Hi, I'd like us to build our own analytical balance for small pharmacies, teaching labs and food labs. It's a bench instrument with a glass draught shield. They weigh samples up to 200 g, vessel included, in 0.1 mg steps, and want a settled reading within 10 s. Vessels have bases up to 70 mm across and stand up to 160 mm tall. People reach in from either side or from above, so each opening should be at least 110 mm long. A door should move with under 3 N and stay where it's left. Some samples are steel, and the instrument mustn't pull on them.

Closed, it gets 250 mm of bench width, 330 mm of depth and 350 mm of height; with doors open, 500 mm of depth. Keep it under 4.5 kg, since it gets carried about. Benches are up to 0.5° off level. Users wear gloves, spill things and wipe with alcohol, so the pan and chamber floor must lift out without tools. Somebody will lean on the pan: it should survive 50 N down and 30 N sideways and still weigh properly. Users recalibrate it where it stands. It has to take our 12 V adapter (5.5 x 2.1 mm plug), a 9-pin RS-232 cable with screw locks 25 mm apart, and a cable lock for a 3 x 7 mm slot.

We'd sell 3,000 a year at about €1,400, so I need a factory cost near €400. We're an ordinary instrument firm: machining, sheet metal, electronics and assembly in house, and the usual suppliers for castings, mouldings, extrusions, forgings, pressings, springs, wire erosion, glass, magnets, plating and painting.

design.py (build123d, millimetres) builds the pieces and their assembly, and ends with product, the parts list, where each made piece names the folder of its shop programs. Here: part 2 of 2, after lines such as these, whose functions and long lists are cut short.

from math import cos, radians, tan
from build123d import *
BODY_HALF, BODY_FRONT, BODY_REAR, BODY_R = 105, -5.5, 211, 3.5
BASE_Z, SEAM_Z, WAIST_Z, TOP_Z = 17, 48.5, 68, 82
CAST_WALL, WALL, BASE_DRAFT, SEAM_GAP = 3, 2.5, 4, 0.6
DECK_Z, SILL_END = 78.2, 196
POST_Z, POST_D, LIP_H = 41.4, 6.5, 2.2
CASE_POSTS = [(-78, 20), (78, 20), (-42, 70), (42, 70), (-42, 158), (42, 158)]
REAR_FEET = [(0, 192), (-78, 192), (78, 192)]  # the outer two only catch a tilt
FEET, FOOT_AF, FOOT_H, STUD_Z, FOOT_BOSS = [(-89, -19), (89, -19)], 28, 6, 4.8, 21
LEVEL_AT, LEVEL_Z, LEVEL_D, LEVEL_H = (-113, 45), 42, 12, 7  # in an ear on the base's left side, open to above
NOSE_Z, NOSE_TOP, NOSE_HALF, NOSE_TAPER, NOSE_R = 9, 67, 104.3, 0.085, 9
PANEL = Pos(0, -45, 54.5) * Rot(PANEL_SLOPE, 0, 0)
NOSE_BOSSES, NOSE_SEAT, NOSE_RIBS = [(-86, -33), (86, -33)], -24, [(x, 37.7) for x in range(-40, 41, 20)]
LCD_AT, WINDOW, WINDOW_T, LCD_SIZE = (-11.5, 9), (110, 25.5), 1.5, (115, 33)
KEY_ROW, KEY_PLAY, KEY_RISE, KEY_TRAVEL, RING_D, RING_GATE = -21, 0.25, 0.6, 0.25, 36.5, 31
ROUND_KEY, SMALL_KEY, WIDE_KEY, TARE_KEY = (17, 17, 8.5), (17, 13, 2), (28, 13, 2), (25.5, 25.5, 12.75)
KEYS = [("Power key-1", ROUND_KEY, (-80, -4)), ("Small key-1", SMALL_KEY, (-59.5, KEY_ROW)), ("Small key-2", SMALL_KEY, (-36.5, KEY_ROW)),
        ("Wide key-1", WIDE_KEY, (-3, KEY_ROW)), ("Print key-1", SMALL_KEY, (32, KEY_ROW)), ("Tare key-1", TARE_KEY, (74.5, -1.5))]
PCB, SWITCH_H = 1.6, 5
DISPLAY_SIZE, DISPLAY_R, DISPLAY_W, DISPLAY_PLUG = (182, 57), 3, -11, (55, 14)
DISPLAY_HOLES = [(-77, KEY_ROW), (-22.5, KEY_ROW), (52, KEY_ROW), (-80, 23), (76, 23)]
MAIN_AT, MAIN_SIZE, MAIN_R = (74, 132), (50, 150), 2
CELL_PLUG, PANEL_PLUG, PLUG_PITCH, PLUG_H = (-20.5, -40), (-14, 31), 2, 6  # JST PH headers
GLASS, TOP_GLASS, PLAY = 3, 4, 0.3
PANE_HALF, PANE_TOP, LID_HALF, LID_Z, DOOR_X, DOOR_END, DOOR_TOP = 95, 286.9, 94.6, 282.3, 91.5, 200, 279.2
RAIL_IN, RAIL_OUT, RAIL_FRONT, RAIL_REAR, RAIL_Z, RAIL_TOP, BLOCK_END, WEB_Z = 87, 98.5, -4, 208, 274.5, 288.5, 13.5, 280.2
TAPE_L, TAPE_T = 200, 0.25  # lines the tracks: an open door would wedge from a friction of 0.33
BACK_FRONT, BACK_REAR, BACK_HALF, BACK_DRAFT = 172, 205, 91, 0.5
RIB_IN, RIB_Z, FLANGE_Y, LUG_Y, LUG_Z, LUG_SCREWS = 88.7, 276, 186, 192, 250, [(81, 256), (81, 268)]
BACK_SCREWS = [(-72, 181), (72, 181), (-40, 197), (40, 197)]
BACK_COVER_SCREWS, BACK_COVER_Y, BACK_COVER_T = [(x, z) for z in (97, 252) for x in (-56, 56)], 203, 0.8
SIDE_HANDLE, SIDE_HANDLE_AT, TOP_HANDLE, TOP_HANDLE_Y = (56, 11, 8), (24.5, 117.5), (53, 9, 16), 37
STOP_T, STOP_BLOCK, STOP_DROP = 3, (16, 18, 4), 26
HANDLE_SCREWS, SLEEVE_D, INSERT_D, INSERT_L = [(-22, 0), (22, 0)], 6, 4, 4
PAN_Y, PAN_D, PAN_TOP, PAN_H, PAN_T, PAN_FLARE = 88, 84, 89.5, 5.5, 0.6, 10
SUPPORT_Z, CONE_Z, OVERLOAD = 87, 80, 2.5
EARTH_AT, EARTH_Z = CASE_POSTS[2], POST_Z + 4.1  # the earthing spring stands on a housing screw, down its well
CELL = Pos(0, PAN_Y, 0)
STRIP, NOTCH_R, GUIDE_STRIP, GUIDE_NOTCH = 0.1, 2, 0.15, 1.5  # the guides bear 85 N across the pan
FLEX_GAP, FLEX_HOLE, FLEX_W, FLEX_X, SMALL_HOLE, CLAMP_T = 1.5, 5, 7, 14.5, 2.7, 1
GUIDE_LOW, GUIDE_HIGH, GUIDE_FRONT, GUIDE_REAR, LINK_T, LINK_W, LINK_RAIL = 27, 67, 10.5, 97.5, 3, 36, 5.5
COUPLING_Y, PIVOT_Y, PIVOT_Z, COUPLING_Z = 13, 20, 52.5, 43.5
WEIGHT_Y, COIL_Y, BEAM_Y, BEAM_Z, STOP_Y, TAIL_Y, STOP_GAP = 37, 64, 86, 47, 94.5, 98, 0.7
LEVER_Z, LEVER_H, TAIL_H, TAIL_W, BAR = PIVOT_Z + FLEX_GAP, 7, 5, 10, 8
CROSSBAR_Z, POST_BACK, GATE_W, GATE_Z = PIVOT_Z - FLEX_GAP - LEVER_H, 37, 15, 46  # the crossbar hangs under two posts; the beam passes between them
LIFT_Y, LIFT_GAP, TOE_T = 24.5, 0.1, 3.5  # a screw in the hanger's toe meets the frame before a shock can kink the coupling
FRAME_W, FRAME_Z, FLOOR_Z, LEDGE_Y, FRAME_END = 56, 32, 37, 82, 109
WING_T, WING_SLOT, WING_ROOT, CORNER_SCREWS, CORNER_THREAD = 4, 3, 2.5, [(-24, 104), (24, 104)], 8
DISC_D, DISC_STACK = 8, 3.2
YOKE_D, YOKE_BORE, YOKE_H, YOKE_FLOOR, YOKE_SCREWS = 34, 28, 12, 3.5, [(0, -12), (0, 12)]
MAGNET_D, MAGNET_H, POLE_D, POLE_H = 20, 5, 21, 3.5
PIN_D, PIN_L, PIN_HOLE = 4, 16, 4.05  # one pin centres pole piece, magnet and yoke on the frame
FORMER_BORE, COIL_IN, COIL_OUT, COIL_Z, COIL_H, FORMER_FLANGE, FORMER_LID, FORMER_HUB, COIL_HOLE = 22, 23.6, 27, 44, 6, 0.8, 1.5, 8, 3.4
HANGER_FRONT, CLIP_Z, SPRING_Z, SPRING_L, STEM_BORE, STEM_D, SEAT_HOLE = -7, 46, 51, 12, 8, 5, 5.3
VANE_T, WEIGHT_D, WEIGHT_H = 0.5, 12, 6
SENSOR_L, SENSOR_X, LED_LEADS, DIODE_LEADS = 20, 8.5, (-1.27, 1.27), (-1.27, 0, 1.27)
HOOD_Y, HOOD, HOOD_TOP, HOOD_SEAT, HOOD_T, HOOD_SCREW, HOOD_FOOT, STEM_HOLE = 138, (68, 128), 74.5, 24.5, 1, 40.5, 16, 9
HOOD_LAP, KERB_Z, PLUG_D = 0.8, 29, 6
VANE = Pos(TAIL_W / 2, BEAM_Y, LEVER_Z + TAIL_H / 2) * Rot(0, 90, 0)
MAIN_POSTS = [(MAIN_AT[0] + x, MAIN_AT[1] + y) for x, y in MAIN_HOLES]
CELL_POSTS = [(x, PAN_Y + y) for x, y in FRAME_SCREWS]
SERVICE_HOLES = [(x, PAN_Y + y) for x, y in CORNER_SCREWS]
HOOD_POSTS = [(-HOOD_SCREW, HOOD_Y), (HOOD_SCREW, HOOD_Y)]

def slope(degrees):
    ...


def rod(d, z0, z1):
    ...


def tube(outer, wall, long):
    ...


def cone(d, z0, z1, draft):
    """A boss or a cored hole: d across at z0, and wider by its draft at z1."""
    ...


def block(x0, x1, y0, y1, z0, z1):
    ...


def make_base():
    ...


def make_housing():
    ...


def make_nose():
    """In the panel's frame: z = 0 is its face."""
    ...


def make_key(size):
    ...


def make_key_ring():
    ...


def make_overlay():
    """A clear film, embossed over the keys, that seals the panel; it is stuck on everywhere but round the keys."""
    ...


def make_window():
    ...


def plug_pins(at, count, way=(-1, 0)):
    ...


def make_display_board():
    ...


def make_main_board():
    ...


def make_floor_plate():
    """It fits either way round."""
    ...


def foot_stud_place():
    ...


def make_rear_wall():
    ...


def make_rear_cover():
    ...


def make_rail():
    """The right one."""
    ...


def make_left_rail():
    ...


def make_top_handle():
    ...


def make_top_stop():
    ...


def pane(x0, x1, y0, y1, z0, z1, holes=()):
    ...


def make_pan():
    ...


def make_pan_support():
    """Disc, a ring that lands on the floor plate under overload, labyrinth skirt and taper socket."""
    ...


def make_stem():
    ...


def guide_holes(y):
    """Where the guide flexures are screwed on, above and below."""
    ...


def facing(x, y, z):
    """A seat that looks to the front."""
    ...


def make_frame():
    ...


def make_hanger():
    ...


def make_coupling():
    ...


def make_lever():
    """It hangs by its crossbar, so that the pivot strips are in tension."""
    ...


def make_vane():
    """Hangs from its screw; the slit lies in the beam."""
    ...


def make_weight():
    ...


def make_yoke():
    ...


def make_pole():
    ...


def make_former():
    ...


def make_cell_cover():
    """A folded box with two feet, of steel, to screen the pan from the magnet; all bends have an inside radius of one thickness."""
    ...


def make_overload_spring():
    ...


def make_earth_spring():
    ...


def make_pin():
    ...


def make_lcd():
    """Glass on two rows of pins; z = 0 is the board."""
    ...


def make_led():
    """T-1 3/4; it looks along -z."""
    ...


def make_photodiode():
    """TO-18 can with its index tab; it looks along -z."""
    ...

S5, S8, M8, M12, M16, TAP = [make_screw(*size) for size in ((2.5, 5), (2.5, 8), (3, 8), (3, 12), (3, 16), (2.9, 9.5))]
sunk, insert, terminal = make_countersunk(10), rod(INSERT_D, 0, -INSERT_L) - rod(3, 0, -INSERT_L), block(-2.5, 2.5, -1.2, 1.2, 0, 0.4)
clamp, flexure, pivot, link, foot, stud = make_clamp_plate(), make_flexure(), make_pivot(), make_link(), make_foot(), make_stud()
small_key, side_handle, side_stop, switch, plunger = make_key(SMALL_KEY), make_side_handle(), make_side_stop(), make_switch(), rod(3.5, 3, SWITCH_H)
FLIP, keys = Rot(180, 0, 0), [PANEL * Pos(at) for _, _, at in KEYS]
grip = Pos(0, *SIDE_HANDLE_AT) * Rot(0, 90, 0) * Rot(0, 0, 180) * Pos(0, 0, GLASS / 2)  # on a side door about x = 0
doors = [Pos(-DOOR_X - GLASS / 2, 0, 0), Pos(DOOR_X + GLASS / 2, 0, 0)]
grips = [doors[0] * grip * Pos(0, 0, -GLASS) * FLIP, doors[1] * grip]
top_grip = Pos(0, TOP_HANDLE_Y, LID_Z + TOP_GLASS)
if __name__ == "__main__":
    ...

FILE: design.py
    inner_grips = [place * Pos(0, 0, -glass) * FLIP for place, glass in zip(grips + [top_grip], (GLASS, GLASS, TOP_GLASS))]
    side_door = pane(-GLASS / 2, GLASS / 2, GLASS, DOOR_END, DECK_Z + TAPE_T, DOOR_TOP, [grip])
    tape = block(-GLASS / 2, GLASS / 2, RAIL_REAR - TAPE_L, RAIL_REAR, 0, TAPE_T)
    tracks = [Pos(side * x, 0, z) for x, z in ((DOOR_X + GLASS / 2, DECK_Z), (DOOR_X + GLASS / 2, WEB_Z - TAPE_T), (RAIL_IN + GLASS, LID_Z - TAPE_T)) for side in (-1, 1)]
    guides = guide_holes(GUIDE_FRONT) + guide_holes(GUIDE_REAR)
    # Seats of the flexures' screws: hanger 1-4, link fronts 5-8, link rears 9-12, frame 13-18, lever 19-21, hanger's lug 22
    seats = [p * Pos(0, 0, GUIDE_STRIP) for y in (GUIDE_FRONT - FLEX_HOLE, GUIDE_FRONT + FLEX_HOLE, GUIDE_REAR - FLEX_HOLE, GUIDE_REAR + FLEX_HOLE) for p in guide_holes(y)]
    seats += [facing(x, PIVOT_Y, PIVOT_Z + z) for z in (FLEX_HOLE, -FLEX_HOLE) for x in (-FLEX_X, FLEX_X)]
    seats += [facing(0, COUPLING_Y, z) for z in (PIVOT_Z + FLEX_HOLE, COUPLING_Z - FLEX_HOLE)]
    pot = CELL * Pos(0, COIL_Y, FLOOR_Z)
    terminals = [CELL * Pos(FRAME_W / 2 - 4, PIVOT_Y + BAR / 2 + y, CROSSBAR_Z - FLEX_GAP) for y in (-2, 2)]
    lever_terminals = [CELL * Pos(LINK_W / 2, PIVOT_Y + BAR / 2 + y, PIVOT_Z - FLEX_HOLE) * Rot(0, 90, 0) for y in (-2, 2)]
    led, diode = [CELL * Pos(side * SENSOR_X, BEAM_Y, BEAM_Z) * Rot(0, side * 90, 0) for side in (-1, 1)]
    assembly = Compound(children=[
        Pos() * make_base(),  # Base-1
        Pos() * make_housing(),  # Housing-1
        PANEL * make_nose(),  # Nose-1
        *[Pos(at) * foot for at in FEET],  # Levelling foot
        *[Pos(at) * foot_stud_place() * stud for at in FEET],  # Foot stud
        Pos(*REAR_FEET[0], 3) * cone(10.1, -3, 0, 17.5),  # Rear foot-1
        *[Pos(*at, POST_Z + 2) * M8 for at in CASE_POSTS],  # Housing screw
        *[PANEL * Pos(*at, NOSE_SEAT - WALL) * FLIP * TAP for at in NOSE_BOSSES],  # Nose screw
        keys[0] * make_key(ROUND_KEY),  # Power key-1
        *[place * small_key for place in keys[1:3]],  # Small key
        keys[3] * make_key(WIDE_KEY),  # Wide key-1
        keys[4] * small_key,  # Print key-1
        keys[5] * make_key(TARE_KEY),  # Tare key-1
        keys[5] * make_key_ring(),  # Key ring-1
        PANEL * Pos(*LCD_AT, -WINDOW_T) * make_window(),  # Window-1
        PANEL * make_overlay(),  # Overlay-1
        PANEL * Pos(0, 0, DISPLAY_W - PCB) * make_display_board(),  # Display board-1
        PANEL * Pos(*LCD_AT, DISPLAY_W) * make_lcd(),  # Display-1
        *[place * Pos(0, 0, DISPLAY_W) * switch for place in keys],  # Switch
        *[place * Pos(0, 0, DISPLAY_W) * plunger for place in keys],  # Switch plunger
        *[PANEL * Pos(*at, DISPLAY_W - PCB) * FLIP * TAP for at in DISPLAY_HOLES],  # Display screw
        Pos(*MAIN_AT, POST_Z) * make_main_board(),  # Main board-1
        *[Pos(*at, POST_Z + PCB) * M8 for at in MAIN_POSTS],  # Board screw
        Pos() * make_rear_wall(),  # Rear wall-1
        *[Pos(x, y, DECK_Z + WALL + (BACK_REAR - y) * slope(BACK_DRAFT)) * TAP for x, y in BACK_SCREWS],  # Wall screw
        Pos(0, BACK_COVER_Y + BACK_COVER_T, 0) * Rot(90, 0, 0) * make_rear_cover(),  # Rear cover-1
        *[Pos(x, BACK_COVER_Y + BACK_COVER_T, z) * Rot(-90, 0, 0) * TAP for x, z in BACK_COVER_SCREWS],  # Rear cover screw
        Pos(*LEVEL_AT, LEVEL_Z) * rod(LEVEL_D, 0, LEVEL_H),  # Spirit level-1
        *[Pos(*at, DECK_Z + 0.15) * rod(PLUG_D + 2.5, 0, 1.5).fuse(rod(PLUG_D + 0.2, 0, -4.5)) for at in SERVICE_HOLES],  # Service plug
        Pos() * make_left_rail(),  # Left rail-1
        Pos() * make_rail(),  # Right rail-1
        *[Pos(s * x, LUG_Y + WALL, z) * Rot(-90, 0, 0) * TAP for s in (-1, 1) for x, z in LUG_SCREWS],  # Rail screw
        Pos() * pane(-PANE_HALF, PANE_HALF, 0, GLASS, DECK_Z, PANE_TOP),  # Front pane-1
        *[place * tape for place in tracks],  # Glide tape
        *[place * side_door for place in doors],  # Side door
        Pos() * pane(-LID_HALF, LID_HALF, GLASS, BACK_REAR, LID_Z, LID_Z + TOP_GLASS, [top_grip]),  # Top door-1
        *[place * side_handle for place in grips],  # Side handle
        *[place * side_stop for place in inner_grips[:2]],  # Side stop
        top_grip * make_top_handle(),  # Top handle-1
        inner_grips[2] * make_top_stop(),  # Top stop-1
        *[place * Pos(at) * FLIP * insert for place in grips + [top_grip] for at in HANDLE_SCREWS],  # Handle insert
        *[place * Pos(*at, STOP_T) * sunk for place in inner_grips for at in HANDLE_SCREWS],  # Handle screw
        Pos(0, PAN_Y, DECK_Z) * make_floor_plate(),  # Floor plate-1
        Pos(*EARTH_AT, EARTH_Z) * make_earth_spring(),  # Earthing spring-1
        Pos(0, PAN_Y, PAN_TOP) * make_pan(),  # Pan-1
        CELL * make_pan_support(),  # Pan support-1
        CELL * make_stem(),  # Stem-1
        CELL * Pos(0, 0, SPRING_Z) * make_overload_spring(),  # Overload spring-1
        CELL * Pos(0, 0, CLIP_Z - 0.6) * (tube(7, 1.9, 0.6) - block(1, 4, -1.3, 1.3, 0, 1)),  # Stem clip-1
        CELL * make_frame(),  # Cell frame-1
        *[Pos(*at, FLOOR_Z) * M12 for at in CELL_POSTS],  # Cell screw
        *[CELL * Pos(*at, GUIDE_HIGH) * tube(DISC_D, 2.4, DISC_STACK) for at in CORNER_SCREWS],  # Disc spring stack
        *[CELL * Pos(*at, GUIDE_HIGH + DISC_STACK) * M16 for at in CORNER_SCREWS],  # Corner screw with thread lock
        CELL * make_hanger(),  # Hanger-1

        CELL * Pos(0, LIFT_Y, FLOOR_Z - LIFT_GAP - 8) * FLIP * S8,  # Lift stop screw with thread lock-1
        *[CELL * Pos(0, 0, z) * link for z in (GUIDE_HIGH - LINK_T, GUIDE_LOW)],  # Link
        *[CELL * place * flexure for place in guides],  # Flexure
        *[CELL * facing(x, PIVOT_Y + STRIP, PIVOT_Z) * pivot for x in (-FLEX_X, FLEX_X)],  # Pivot flexure
        CELL * facing(0, COUPLING_Y + STRIP, (PIVOT_Z + COUPLING_Z) / 2) * make_coupling(),  # Coupling strip-1
        *[CELL * place * clamp for place in seats],  # Clamp plate
        *[CELL * place * Pos(0, 0, CLAMP_T) * S5 for place in seats],  # Flexure screw
        CELL * make_lever(),  # Lever-1
        CELL * VANE * make_vane(),  # Vane-1
        CELL * VANE * Pos(0, 0, VANE_T) * S5,  # Vane screw-1
        CELL * Pos(0, WEIGHT_Y, LEVER_Z) * make_weight(),  # Counterweight-1
        CELL * Pos(0, COIL_Y) * make_former(),  # Coil former-1
        CELL * Pos(0, COIL_Y, COIL_Z) * tube(COIL_OUT, (COIL_OUT - COIL_IN) / 2, COIL_H),  # Coil winding-1
        *[CELL * Pos(0, y, LEVER_Z + TAIL_H) * S8 for y in (WEIGHT_Y, COIL_Y)],  # Lever screw
        CELL * Pos(0, STOP_Y, LEVER_Z + TAIL_H + STOP_GAP) * M12,  # Stop screw with thread lock-1
        pot * make_yoke(),  # Yoke-1
        pot * Pos(0, 0, YOKE_H - PIN_L) * make_pin(),  # Centring pin-1
        pot * Pos(0, 0, YOKE_FLOOR) * (rod(MAGNET_D, 0, MAGNET_H) - rod(PIN_D + 0.2, 0, MAGNET_H)),  # Magnet-1
        pot * Pos(0, 0, YOKE_FLOOR + MAGNET_H) * make_pole(),  # Pole piece-1
        *[pot * Pos(*at, FRAME_Z - FLOOR_Z) * FLIP * M8 for at in YOKE_SCREWS],  # Yoke screw
        led * make_led(),  # Infrared LED-1
        diode * make_photodiode(),
        pot * block(YOKE_D / 2, YOKE_D / 2 + 4, -1.5, 1.5, 0, 2.5),  # Thermistor-1
        *[place * terminal for place in terminals + lever_terminals],  # Lead terminal
        Pos(0, HOOD_Y) * make_cell_cover(),  # Cell cover-1
        *[Pos(*at, HOOD_SEAT + HOOD_T) * M8 for at in HOOD_POSTS],  # Cover screw
    ])

    def copies(name, *numbers):
        return [f"{name}-{n}" for n in numbers]

    def made(folder, material, finish, **more):
        return {"folder": folder, "material": material, "finish": finish, **more}

    def put(names, way, travel):
        return {"put": [names] if isinstance(names, str) else names, "from": list(way), "travel": travel}

    def clamps(*numbers):
        return copies("Clamp plate", *numbers) + copies("Flexure screw", *numbers)

    def clamp_steps(way, *numbers):
        return [put(copies(name, *numbers), way, 8) for name in ("Clamp plate", "Flexure screw")]

    def door(name):
        kind, n, screws = DOORS[name]
        return [f"{kind} {part}-{n}" for part in ("door", "handle", "stop")] + copies("Handle insert", *screws) + copies("Handle screw", *screws)

    def flexing(name, on, moves, y, z, strips, **more):
        return {"name": name, "type": "hinge", "on": on, "moves": moves, "at": [0, PAN_Y + y, z], "axis": RIGHT, "flexes": strips, **more}

    def on(place, x, y, z, way, body="frame"):
        return [body, list((place * Pos(x, y, z)).position), way]

    def wire(d, *through):
        return {"d": d, "finish": "grey plastic", "through": list(through)}

    def cell_wire(n, *start):
        """Along the cell's right side, through the kerb's notch, and down into pin n + 1."""
        x, y = [a + b for a, b in zip(MAIN_AT, plug_pins(CELL_PLUG, 9, (0, -1))[n])]
        side, z, run = FRAME_W / 2 + 2.5, KERB_Z + 2 + n, start[-1][1][1] - y
        return wire(0.8, *start, ["frame", [side, y + run * 0.8, z], FRONT], ["frame", [side, y + run * 0.3, z], FRONT], ["frame", [side - 1.5, y, KERB_Z - 1], DOWN],
                    ["frame", [HOOD[0] / 2, y, HOOD_SEAT + 0.7], RIGHT], ["frame", [x - 12, y, POST_Z], UP], ["frame", [x - 6, y, POST_Z + 15], RIGHT],
                    ["frame", [x, y, POST_Z + PCB + PLUG_H], DOWN])

    def coil_lead(y, end):
        """An end of the winding, varnished along the beam and the crossbar."""
        side, rear = TAIL_W / 2 + 0.3, PIVOT_Y + BAR + 0.5
        return wire(0.125, on(CELL, COIL_OUT / 2 - 3, COIL_Y + y, COIL_Z + COIL_H + FORMER_LID, UP, "lever"),
                    on(CELL, side, COIL_Y - COIL_OUT / 2, LEVER_Z + 2 + y, FRONT, "lever"), on(CELL, side, rear + 3, LEVER_Z + 2 + y, FRONT, "lever"),
                    on(CELL, side + 2, rear, CROSSBAR_Z + 3 + y, RIGHT, "lever"), on(CELL, LINK_W / 2, rear, CROSSBAR_Z + 3 + y, RIGHT, "lever"), on(end, 1.5, 0, 0.4, LEFT, "lever"))

    def ribbon(start, end):
        """A slack loop of gold wire carries the current to the lever, beside its pivot."""
        return {**wire(0.05, on(start, -1.5, 0, 0.4, RIGHT, "lever"), on(end, 1, 0, BAR, DOWN), on(end, -1.5, 0, 0.4, DOWN)), "finish": "brass"}

    def panel_wire(start, end):
        """Over the base's front wall to the display board."""
        return wire(1, on(Pos(*MAIN_AT, POST_Z), *start, PCB + PLUG_H, UP), on(Pos(MAIN_AT), start[0], start[1] - 12, SEAM_Z + 10, FRONT),
                    ["frame", [end[0], 0, SEAM_Z + 7], FRONT], ["frame", [end[0], BODY_FRONT - 5, POST_Z], DOWN], on(PANEL, *end, DISPLAY_W - PCB - PLUG_H, OUT))

    UP, DOWN, FRONT, REAR, LEFT, RIGHT = [0, 0, 1], [0, 0, -1], [0, -1, 0], [0, 1, 0], [-1, 0, 0], [1, 0, 0]
    OUT, IN = list(Plane(PANEL).z_dir), list(-Plane(PANEL).z_dir)
    WHITE, ALU, STEEL = "#f1f1f3 plastic", "aluminium", "stainless steel"
    SWING = 0.51  # degrees of the lever each way
    SIDE_TRAVEL = BACK_FRONT - SIDE_HANDLE_AT[0] - STOP_BLOCK[1] / 2
    TOP_TRAVEL = BACK_FRONT - TOP_HANDLE_Y - TOP_HANDLE[1] / 2
    DOORS = {"left door": ("Side", 1, (1, 2)), "right door": ("Side", 2, (3, 4)), "top door": ("Top", 1, (5, 6))}
    key_names = ["power", "calibrate", "unit", "mode", "print", "tare"]
    product = {
        "name": "Analytical balance", "yearly": 3000,
        "pieces": {
            "Base": made("base", "aluminium A380", "#f1f1f3 paint"),
            "Housing": made("housing", "ABS", WHITE), "Nose": made("nose", "ABS", WHITE),
            "Levelling foot": made("foot", "TPU", "black plastic"),
            "Power key": made("power_key", "ABS", "#9ba5b0 plastic"), "Small key": made("small_key", "ABS", "#b1b9c2 plastic"),
            "Wide key": made("wide_key", "ABS", "#e6df84 plastic"), "Print key": made("small_key", "ABS", "#cdd2d6 plastic"),
            "Tare key": made("tare_key", "ABS", WHITE), "Key ring": made("key_ring", "ABS", "#87929f plastic"),
            "Window": made("window", "acrylic", "clear"), "Overlay": made("overlay", "PET", "clear", flexible=True),
            "Display board": made("display_board", "FR4", "green"), "Main board": made("main_board", "FR4", "green"),
            "Rear wall": made("rear_wall", "ABS", "#e2e2e6 plastic"), "Rear cover": made("rear_cover", "steel DC01", "#f1f1f3 paint"),
            "Left rail": made("left_rail", "ABS", WHITE), "Right rail": made("right_rail", "ABS", WHITE),
            "Side handle": made("side_handle", "ABS", WHITE), "Top handle": made("top_handle", "ABS", WHITE),
            "Side stop": made("side_stop", "ABS", WHITE), "Top stop": made("top_stop", "ABS", WHITE),
            "Floor plate": made("floor_plate", "stainless steel 304", STEEL), "Pan": made("pan", "stainless steel 316", STEEL),
            "Pan support": made("pan_support", "aluminium A380", ALU), "Stem": made("stem", "stainless steel 303", STEEL),
            "Overload spring": made("overload_spring", "stainless steel 304", STEEL), "Earthing spring": made("earth_spring", "stainless steel 304", STEEL),
            "Cell frame": made("cell_frame", "aluminium 6061-T6", ALU), "Hanger": made("hanger", "aluminium 6061-T6", ALU),
            "Link": made("link", "aluminium 6061-T6", ALU), "Lever": made("lever", "aluminium 6061-T6", ALU),
            "Flexure": made("flexure", "stainless spring steel 301", STEEL, flexible=True),
            "Pivot flexure": made("pivot", "stainless spring steel 301", STEEL, flexible=True),
            "Coupling strip": made("coupling", "stainless spring steel 301", STEEL, flexible=True),
            "Clamp plate": made("clamp_plate", "stainless steel 316", STEEL),
            "Vane": made("vane", "aluminium 5052-H32", "black"), "Counterweight": made("counterweight", "brass C360", "brass"),
            "Coil former": made("former", "aluminium 6061-T6", ALU),
            "Yoke": made("yoke", "free-cutting steel 11SMnPb30", "nickel"), "Pole piece": made("pole", "free-cutting steel 11SMnPb30", "nickel"),
            "Cell cover": made("cell_cover", "galvanised steel DX51D", "zinc steel"),
            **{name: {"bought": f"float glass {size}, edges ground to +-0.2", "material": "glass", "finish": "clear"}
               for name, size in (("Front pane", "3 mm"), ("Side door", "3 mm, drilled"), ("Top door", "4 mm, drilled"))},
            "Display": {"bought": "LCD glass, 8 digits, 4 commons, 24 pins, 5 V", "material": "glass", "finish": "#8e928c plastic", "grams": 27},
            **{name: {"bought": "tactile switch 6 x 6 x 5, 1.6 N, 12 V 50 mA", "finish": "black plastic", "grams": 0.2} for name in ("Switch", "Switch plunger")},
            "Spirit level": {"bought": "bull's-eye level 12 x 7", "material": "acrylic", "finish": "#d8e8a0 plastic", "grams": 1},
            "Glide tape": {"bought": "self-adhesive PTFE tape, etched back, 3 x 0.25, 200 long", "material": "PTFE", "finish": WHITE, "grams": 0.3},
            "Service plug": {"bought": "blanking plug for a 6 mm hole", "material": "silicone", "finish": "grey plastic", "grams": 0.3},
            "Disc spring stack": {"bought": "DIN 2093 disc springs 8 x 3.2 x 0.4, six in series, 3.6 free", "material": "spring steel", "finish": "blackened steel", "grams": 0.8},
            "Handle insert": {"bought": "INSERT M3x4"}, "Handle screw": {"bought": "ISO10642 M3x10", "finish": "#f1f1f3 paint"},
            "Coil winding": {"bought": "enamelled copper wire 0.125 mm, 480 turns, 54 ohm", "material": "copper", "finish": "copper", "grams": 4.2},
            "Magnet": {"bought": "samarium cobalt Sm2Co17 ring magnet 20 x 4.2 x 5, Br 1.05 T or more", "finish": "nickel", "grams": 12.6},
            "Infrared LED": {"bought": "infrared LED 5 mm, 880 nm, 1.5 V 10 mA 0.015 W", "finish": "clear", "grams": 0.3},
            "Photodiode": {"bought": "split photodiode, TO-18 can", "finish": "nickel", "grams": 0.4},
            "Lead terminal": {"bought": "bondable solder terminal 5 x 2.4, insulated", "material": "FR4", "finish": "green", "grams": 0.02},
            "Thermistor": {"bought": "NTC thermistor 10k B3435, epoxy case", "finish": "black plastic", "grams": 0.1},
            "Foot stud": {"bought": "ISO4017 M5x20"}, "Rear foot": {"bought": "FOOT 12x3"},
            **{name: {"bought": size, "material": "stainless steel 316", "finish": STEEL} for name, size in (  # not magnetic, and proof against spills
                ("Lever screw", "ISO7045 M2.5x8"), ("Lift stop screw with thread lock", "ISO7045 M2.5x8"), ("Flexure screw", "ISO7045 M2.5x5"), ("Vane screw", "ISO7045 M2.5x5"),
                ("Centring pin", "ISO2338 4x16"), ("Stem clip", "DIN6799 3.2"), ("Housing screw", "ISO7045 M3x8"))},
            **{f"{name} screw": {"bought": "ISO7045 M3x8"} for name in ("Board", "Yoke", "Cover")},
            **{name: {"bought": "ISO7045 M3x12"} for name in ("Cell screw", "Stop screw with thread lock")}, "Corner screw with thread lock": {"bought": "ISO7045 M3x16"},
            **{f"{name} screw": {"bought": "TAPPING 2.9x9.5"} for name in ("Nose", "Display", "Wall", "Rear cover", "Rail")}},
        # Each flexure is clamped to two bodies and listed with one; a key only rests on its switch's plunger
        "bodies": {
            "frame": ["Base-1"],
            **{name: door(name) for name in DOORS},
            "lever": ["Lever-1", "Vane-1", "Vane screw-1", "Counterweight-1", "Coil former-1", "Coil winding-1", *copies("Lever screw", 1, 2), *copies("Lead terminal", 3, 4), *clamps(19, 20, 21)],
            "coupling": ["Coupling strip-1"],
            "upper link": ["Link-1", *copies("Flexure", 1, 2), *clamps(5, 6, 9, 10)], "lower link": ["Link-2", *copies("Flexure", 3, 4), *clamps(7, 8, 11, 12)],
            "hanger": ["Hanger-1", "Overload spring-1", "Lift stop screw with thread lock-1", *clamps(1, 2, 3, 4, 22)],
            "pan": ["Stem-1", "Stem clip-1", "Pan support-1", "Pan-1"],
            **{f"{side} foot": [f"Levelling foot-{n}", f"Foot stud-{n}"] for n, side in ((1, "left"), (2, "right"))},
            **{f"{name} key": [key[0], f"Switch plunger-{n + 1}"] for n, (name, key) in enumerate(zip(key_names, KEYS))}},
        "joins": [
            *[[f"Levelling foot-{n}", f"Foot stud-{n}", "overmould"] for n in (1, 2)],
            *[[a, b, "glue"] for a, b in (
                ("Rear foot-1", "Base-1"), ("Window-1", "Nose-1"), ("Key ring-1", "Nose-1"), ("Overlay-1", "Nose-1"), ("Spirit level-1", "Base-1"),
                ("Centring pin-1", "Yoke-1"), ("Magnet-1", "Yoke-1"), ("Pole piece-1", "Magnet-1"), ("Coil winding-1", "Coil former-1"),
                ("Infrared LED-1", "Cell frame-1"), ("Photodiode-1", "Cell frame-1"), ("Thermistor-1", "Yoke-1"),
                ("Lead terminal-1", "Cell frame-1"), ("Lead terminal-2", "Cell frame-1"), ("Lead terminal-3", "Lever-1"), ("Lead terminal-4", "Lever-1"))],
            *[[f"Glide tape-{n}", name, "glue"] for n, name in enumerate(["Housing-1"] * 2 + ["Left rail-1", "Right rail-1"] * 2, 1)],
            *[[f"Handle insert-{k}", f"{kind} handle-{n}", "press"] for kind, n, screws in DOORS.values() for k in screws],
            *[[name, "Housing-1", "press"] for name in copies("Service plug", 1, 2)],
            *[["Front pane-1", name, "glue"] for name in ("Housing-1", "Left rail-1", "Right rail-1")],  # elastic silicone
            *[[name, "Display board-1", "solder"] for name in ["Display-1", *copies("Switch", *range(1, 7))]],
            ["Stem clip-1", "Stem-1", "snap"], ["Floor plate-1", "Housing-1", "rests"], ["Pan support-1", "Stem-1", "rests"], ["Pan-1", "Pan support-1", "rests"]],
        "joints": [
            *[{"name": name, "type": "slide", "on": "frame", "moves": name, "at": at, "axis": REAR, "range": [0, travel]}
              for name, at, travel in (("left door", [-DOOR_X, 100, DECK_Z], SIDE_TRAVEL), ("right door", [DOOR_X, 100, DECK_Z], SIDE_TRAVEL), ("top door", [0, 100, LID_Z], TOP_TRAVEL))],
            # Pivot and guide hinges are pairs of strips, of which one is named; the lever's stops end them all, the links at 0.04 degrees
            flexing("lever", "frame", "lever", PIVOT_Y, PIVOT_Z, "Pivot flexure-1", range=[-SWING, SWING], holds_by="load"),
            flexing("coupling", "lever", "coupling", COUPLING_Y, PIVOT_Z, "Coupling strip-1", range=[-0.6, 0.6]),
            flexing("upper link", "frame", "upper link", GUIDE_REAR, GUIDE_HIGH, "Flexure-5", range=[-0.1, 0.1]),
            flexing("lower link", "frame", "lower link", GUIDE_REAR, GUIDE_LOW, "Flexure-7", range=[-0.1, 0.1]),
            flexing("hanger", "lower link", "hanger", GUIDE_FRONT, GUIDE_LOW, "Flexure-3", range=[-0.1, 0.1]),
            {"name": "overload", "type": "slide", "on": "hanger", "moves": "pan", "at": [0, PAN_Y, SPRING_Z], "axis": DOWN, "range": [0, OVERLOAD]},
            # In use a foot stays on the bench and raises the balance: 2.8 in and 10 out, held by its thread's friction
            *[{"name": f"{side} foot", "type": "screw", "on": "frame", "moves": f"{side} foot", "at": [*at, NOSE_Z], "axis": DOWN, "pitch": 0.8,
               "range": [-1260, 7200], "comes_out": True, "lifted": True} for side, at in zip(("left", "right"), FEET)],
            # The switch returns its key, which can lift 0.2 more before its flange meets the panel
            *[{"name": f"{name} key", "type": "slide", "on": "frame", "moves": f"{name} key", "at": list(place.position), "axis": IN, "range": [0, KEY_TRAVEL]}
              for name, place in zip(key_names, keys)]],
        "loops": [{"between": ["upper link", "hanger"], "at": [0, PAN_Y + GUIDE_FRONT, GUIDE_HIGH], "axis": RIGHT, "flexes": "Flexure-1"},
                  {"between": ["coupling", "hanger"], "at": [0, PAN_Y + COUPLING_Y, COUPLING_Z], "axis": RIGHT, "flexes": "Coupling strip-1"}],
        "stops": [
            *[{"joint": f"{side} door", "at": at, "between": pair} for n, side in ((1, "left"), (2, "right"))
              for at, pair in ((0, [f"Side door-{n}", "Front pane-1"]), (SIDE_TRAVEL, [f"Side stop-{n}", "Rear wall-1"]))],
            {"joint": "top door", "at": 0, "between": ["Top door-1", "Front pane-1"]}, {"joint": "top door", "at": TOP_TRAVEL, "between": ["Top stop-1", "Rear wall-1"]},
            {"joint": "lever", "at": -SWING, "between": ["Lever-1", "Cell frame-1"]}, {"joint": "lever", "at": SWING, "between": ["Lever-1", "Stop screw with thread lock-1"]},
            {"joint": "overload", "at": 0, "between": ["Stem clip-1", "Hanger-1"]}, {"joint": "overload", "at": OVERLOAD, "between": ["Pan support-1", "Floor plate-1"]},
            *[{"joint": f"{name} key", "at": KEY_TRAVEL, "between": [f"Switch plunger-{n}", f"Switch-{n}"]} for n, name in enumerate(key_names, 1)]],
        "springs": [{"copy": "Overload spring-1", "from": ["hanger", [0, PAN_Y, SPRING_Z]], "to": ["pan", [0, PAN_Y, SPRING_Z + SPRING_L]]}],
        "cables": [
            *[coil_lead(y, place) for y, place in zip((-1.5, 1.5), lever_terminals)], *[ribbon(*ends) for ends in zip(lever_terminals, terminals)],
            *[cell_wire(n, on(place, 1.5, 0, 0.4, UP), on(place, 4, 0, 2, RIGHT), on(place, 6.5, 0, -3, DOWN)) for n, place in enumerate(terminals)],
            *[cell_wire(n, on(pot, YOKE_D / 2 + 4, y, 1.5, RIGHT), on(pot, FRAME_W / 2 + 2.5, y, -1, DOWN)) for n, y in ((2, -0.7), (3, 0.7))],
            *[cell_wire(n, on(led, x, 0, SENSOR_L, LEFT), on(led, x - 3, x, SENSOR_L + 1.5, DOWN),
                        *[on(CELL, across, BEAM_Y + x, z, way) for across, z, way in ((-29, KERB_Z, DOWN), (-24, BASE_Z + 5, RIGHT), (24, BASE_Z + 5, RIGHT), (29, KERB_Z, UP))]) for n, x in enumerate(LED_LEADS, 4)],
            *[cell_wire(n, on(diode, x, 0, SENSOR_L, RIGHT)) for n, x in zip((8, 6, 7), DIODE_LEADS)],  # the upper half raises the current
            *[panel_wire(*ends) for ends in zip(plug_pins(PANEL_PLUG, 6), plug_pins(DISPLAY_PLUG, 6))]],
        "order": [
            {"group": "magnet pot", "steps": [{"put": ["Yoke-1"]}, put("Centring pin-1", UP, 20), put("Magnet-1", UP, 12), put("Pole piece-1", UP, 8)]},
            {"group": "coil", "steps": [{"put": ["Coil former-1"]}, {"put": ["Coil winding-1"], "in_place": "wound"}]},
            {"group": "lever", "steps": [{"put": ["Lever-1"]}, put("Counterweight-1", DOWN, 15), put("Lever screw-1", UP, 10), put(copies("Lead terminal", 3, 4), RIGHT, 5)]},
            {"group": "cell", "steps": [
                {"put": ["Cell frame-1"]}, put("@magnet pot", UP, 40), put(copies("Yoke screw", 1, 2), DOWN, 10), put("Thermistor-1", RIGHT, 15),
                put(copies("Lead terminal", 1, 2), RIGHT, 10), put("Infrared LED-1", LEFT, 25), put("Photodiode-1", RIGHT, 25), put("@coil", UP, 30),
                {"put": ["@lever"], "path": [[0, -9, 0], [0, 0, 30]]}, put("Stop screw with thread lock-1", UP, 15), put("Vane-1", UP, 25), put("Vane screw-1", RIGHT, 25),
                put([*copies("Pivot flexure", 1, 2), "Coupling strip-1"], FRONT, 10), *clamp_steps(FRONT, 17, 18, 19, 20, 21), put("Lever screw-2", UP, 15),
                put("Hanger-1", DOWN, 45), put("Clamp plate-22", RIGHT, 35), put("Flexure screw-22", FRONT, 25),
                put("Link-1", UP, 10), put(copies("Flexure", 1, 2, 5, 6), UP, 5), *clamp_steps(UP, 1, 2, 5, 6, 9, 10, 13, 14),
                put("Link-2", DOWN, 10), put(copies("Flexure", 3, 4, 7, 8), DOWN, 5), *clamp_steps(DOWN, 3, 4, 7, 8, 11, 12, 15, 16),
                put("Lift stop screw with thread lock-1", DOWN, 15), put(copies("Disc spring stack", 1, 2), UP, 10), put(copies("Corner screw with thread lock", 1, 2), UP, 20),
                put("Overload spring-1", UP, 20), put("Stem-1", UP, 42), put("Stem clip-1", LEFT, 25)]},
            {"group": "display", "steps": [{"put": ["Display board-1"]}, put("Display-1", OUT, 10),
                                           *[put([f"Switch-{n}", f"Switch plunger-{n}"], OUT, 10) for n in range(1, 7)]]},
            {"group": "nose", "steps": [{"put": ["Nose-1"]}, put(["Window-1", "Key ring-1"], OUT, 5), put("Overlay-1", OUT, 5), put([key[0] for key in KEYS], IN, 30),
                                        put("@display", IN, 30), put(copies("Display screw", *range(1, 6)), IN, 20)]},

            {"group": "housing", "steps": [{"put": ["Housing-1"]}, put(copies("Glide tape", 1, 2), UP, 10), put("Rear wall-1", UP, 15), put(copies("Wall screw", 1, 2, 3, 4), UP, 15)]},
            *[{"group": name, "steps": [{"put": [f"{name.capitalize()}-1"]}, put(f"Glide tape-{n}", DOWN, 35), put(f"Glide tape-{n + 2}", way, 10)]}
              for name, n, way in (("left rail", 3, RIGHT), ("right rail", 4, LEFT))],
            *[{"group": f"{name} handle", "steps": [{"put": [f"{kind} handle-{n}"]}, put(copies("Handle insert", *screws), way, 8)]}
              for (name, (kind, n, screws)), way in zip(DOORS.items(), (RIGHT, LEFT, DOWN))],
            # The foot is moulded round the stud's head, not pushed on
            *[{"group": f"foot {n}", "steps": [{"put": [f"Foot stud-{n}"]}, put(f"Levelling foot-{n}", DOWN, 10)]} for n in (1, 2)],
            {"put": ["Base-1"]}, put("Rear foot-1", DOWN, 5), put("@foot 1", DOWN, 22), put("@foot 2", DOWN, 22),
            put("@nose", OUT, 30), put(copies("Nose screw", 1, 2), IN, 20),
            put("@cell", UP, 35), put(copies("Cell screw", 1, 2, 3, 4), UP, 45), put("Cell cover-1", UP, 65), put(copies("Cover screw", 1, 2), UP, 55),
            put("Main board-1", UP, 35), put(copies("Board screw", 1, 2, 3, 4), UP, 15), put("Spirit level-1", UP, 10),
            put("@housing", UP, 50), put(copies("Housing screw", *range(1, 7)), UP, 50),
            put("Front pane-1", UP, 10), put("@left rail", LEFT, 25), put("@right rail", RIGHT, 25), put(copies("Rail screw", 1, 2, 3, 4), REAR, 25),
            put("Earthing spring-1", UP, 40), put("Floor plate-1", UP, 15), put("Pan support-1", UP, 12), put("Pan-1", UP, 10),
            put(copies("Side door", 1, 2), REAR, 210), put("@left door handle", LEFT, 10), put("@right door handle", RIGHT, 10),
            *[{"put": names, "path": [[x, 0, 0], [0, 0, 220]]} for x, n, screws in ((20, 1, (1, 2)), (-20, 2, (3, 4))) for names in ([f"Side stop-{n}"], copies("Handle screw", *screws))],
            put("Top door-1", REAR, 210), put("@top door handle", UP, 10),
            *[{"put": names, "path": [[0, 0, -30], [140, 0, 0]], "aside": {name: [0, SIDE_TRAVEL, 0] for name in door("right door")}} for names in (["Top stop-1"], copies("Handle screw", 5, 6))],
            {"put": copies("Service plug", 1, 2), "path": [[0, 0, 10], [0, 40, 0]]}, put("Rear cover-1", REAR, 10), put(copies("Rear cover screw", 1, 2, 3, 4), REAR, 15)],
        "show": [{"move": {"power key": KEY_TRAVEL}, "seconds": 0.3}, {"move": {"power key": 0, "right door": SIDE_TRAVEL, "top door": TOP_TRAVEL}, "seconds": 1.5},
                 {"move": {"lever": SWING}, "seconds": 0.4}, {"move": {"lever": 0, "left door": SIDE_TRAVEL}, "seconds": 1.2},
                 {"move": {"right door": 0, "top door": 0, "left door": 0}, "seconds": 1.8},
                 {"move": {"tare key": KEY_TRAVEL}, "seconds": 0.4}, {"move": {"tare key": 0}, "seconds": 0.4}],
        "tolerances": {name: {"general": "ISO 2768-mK", "datums": [[8, y, GUIDE_LOW]], "features": [{"at": [8, y, GUIDE_HIGH], "place": 0.02}]}  # within the corner screws' reach
                       for name, y in (("Cell frame", GUIDE_REAR + FLEX_HOLE), ("Hanger", GUIDE_FRONT - FLEX_HOLE))},
        "carries": [{"on": ["Pan-1"], "newtons": 2.2}],
        "spec": {"volts": 12, "watts": 2, "size": [227, 293, 303], "grams": 3800}}
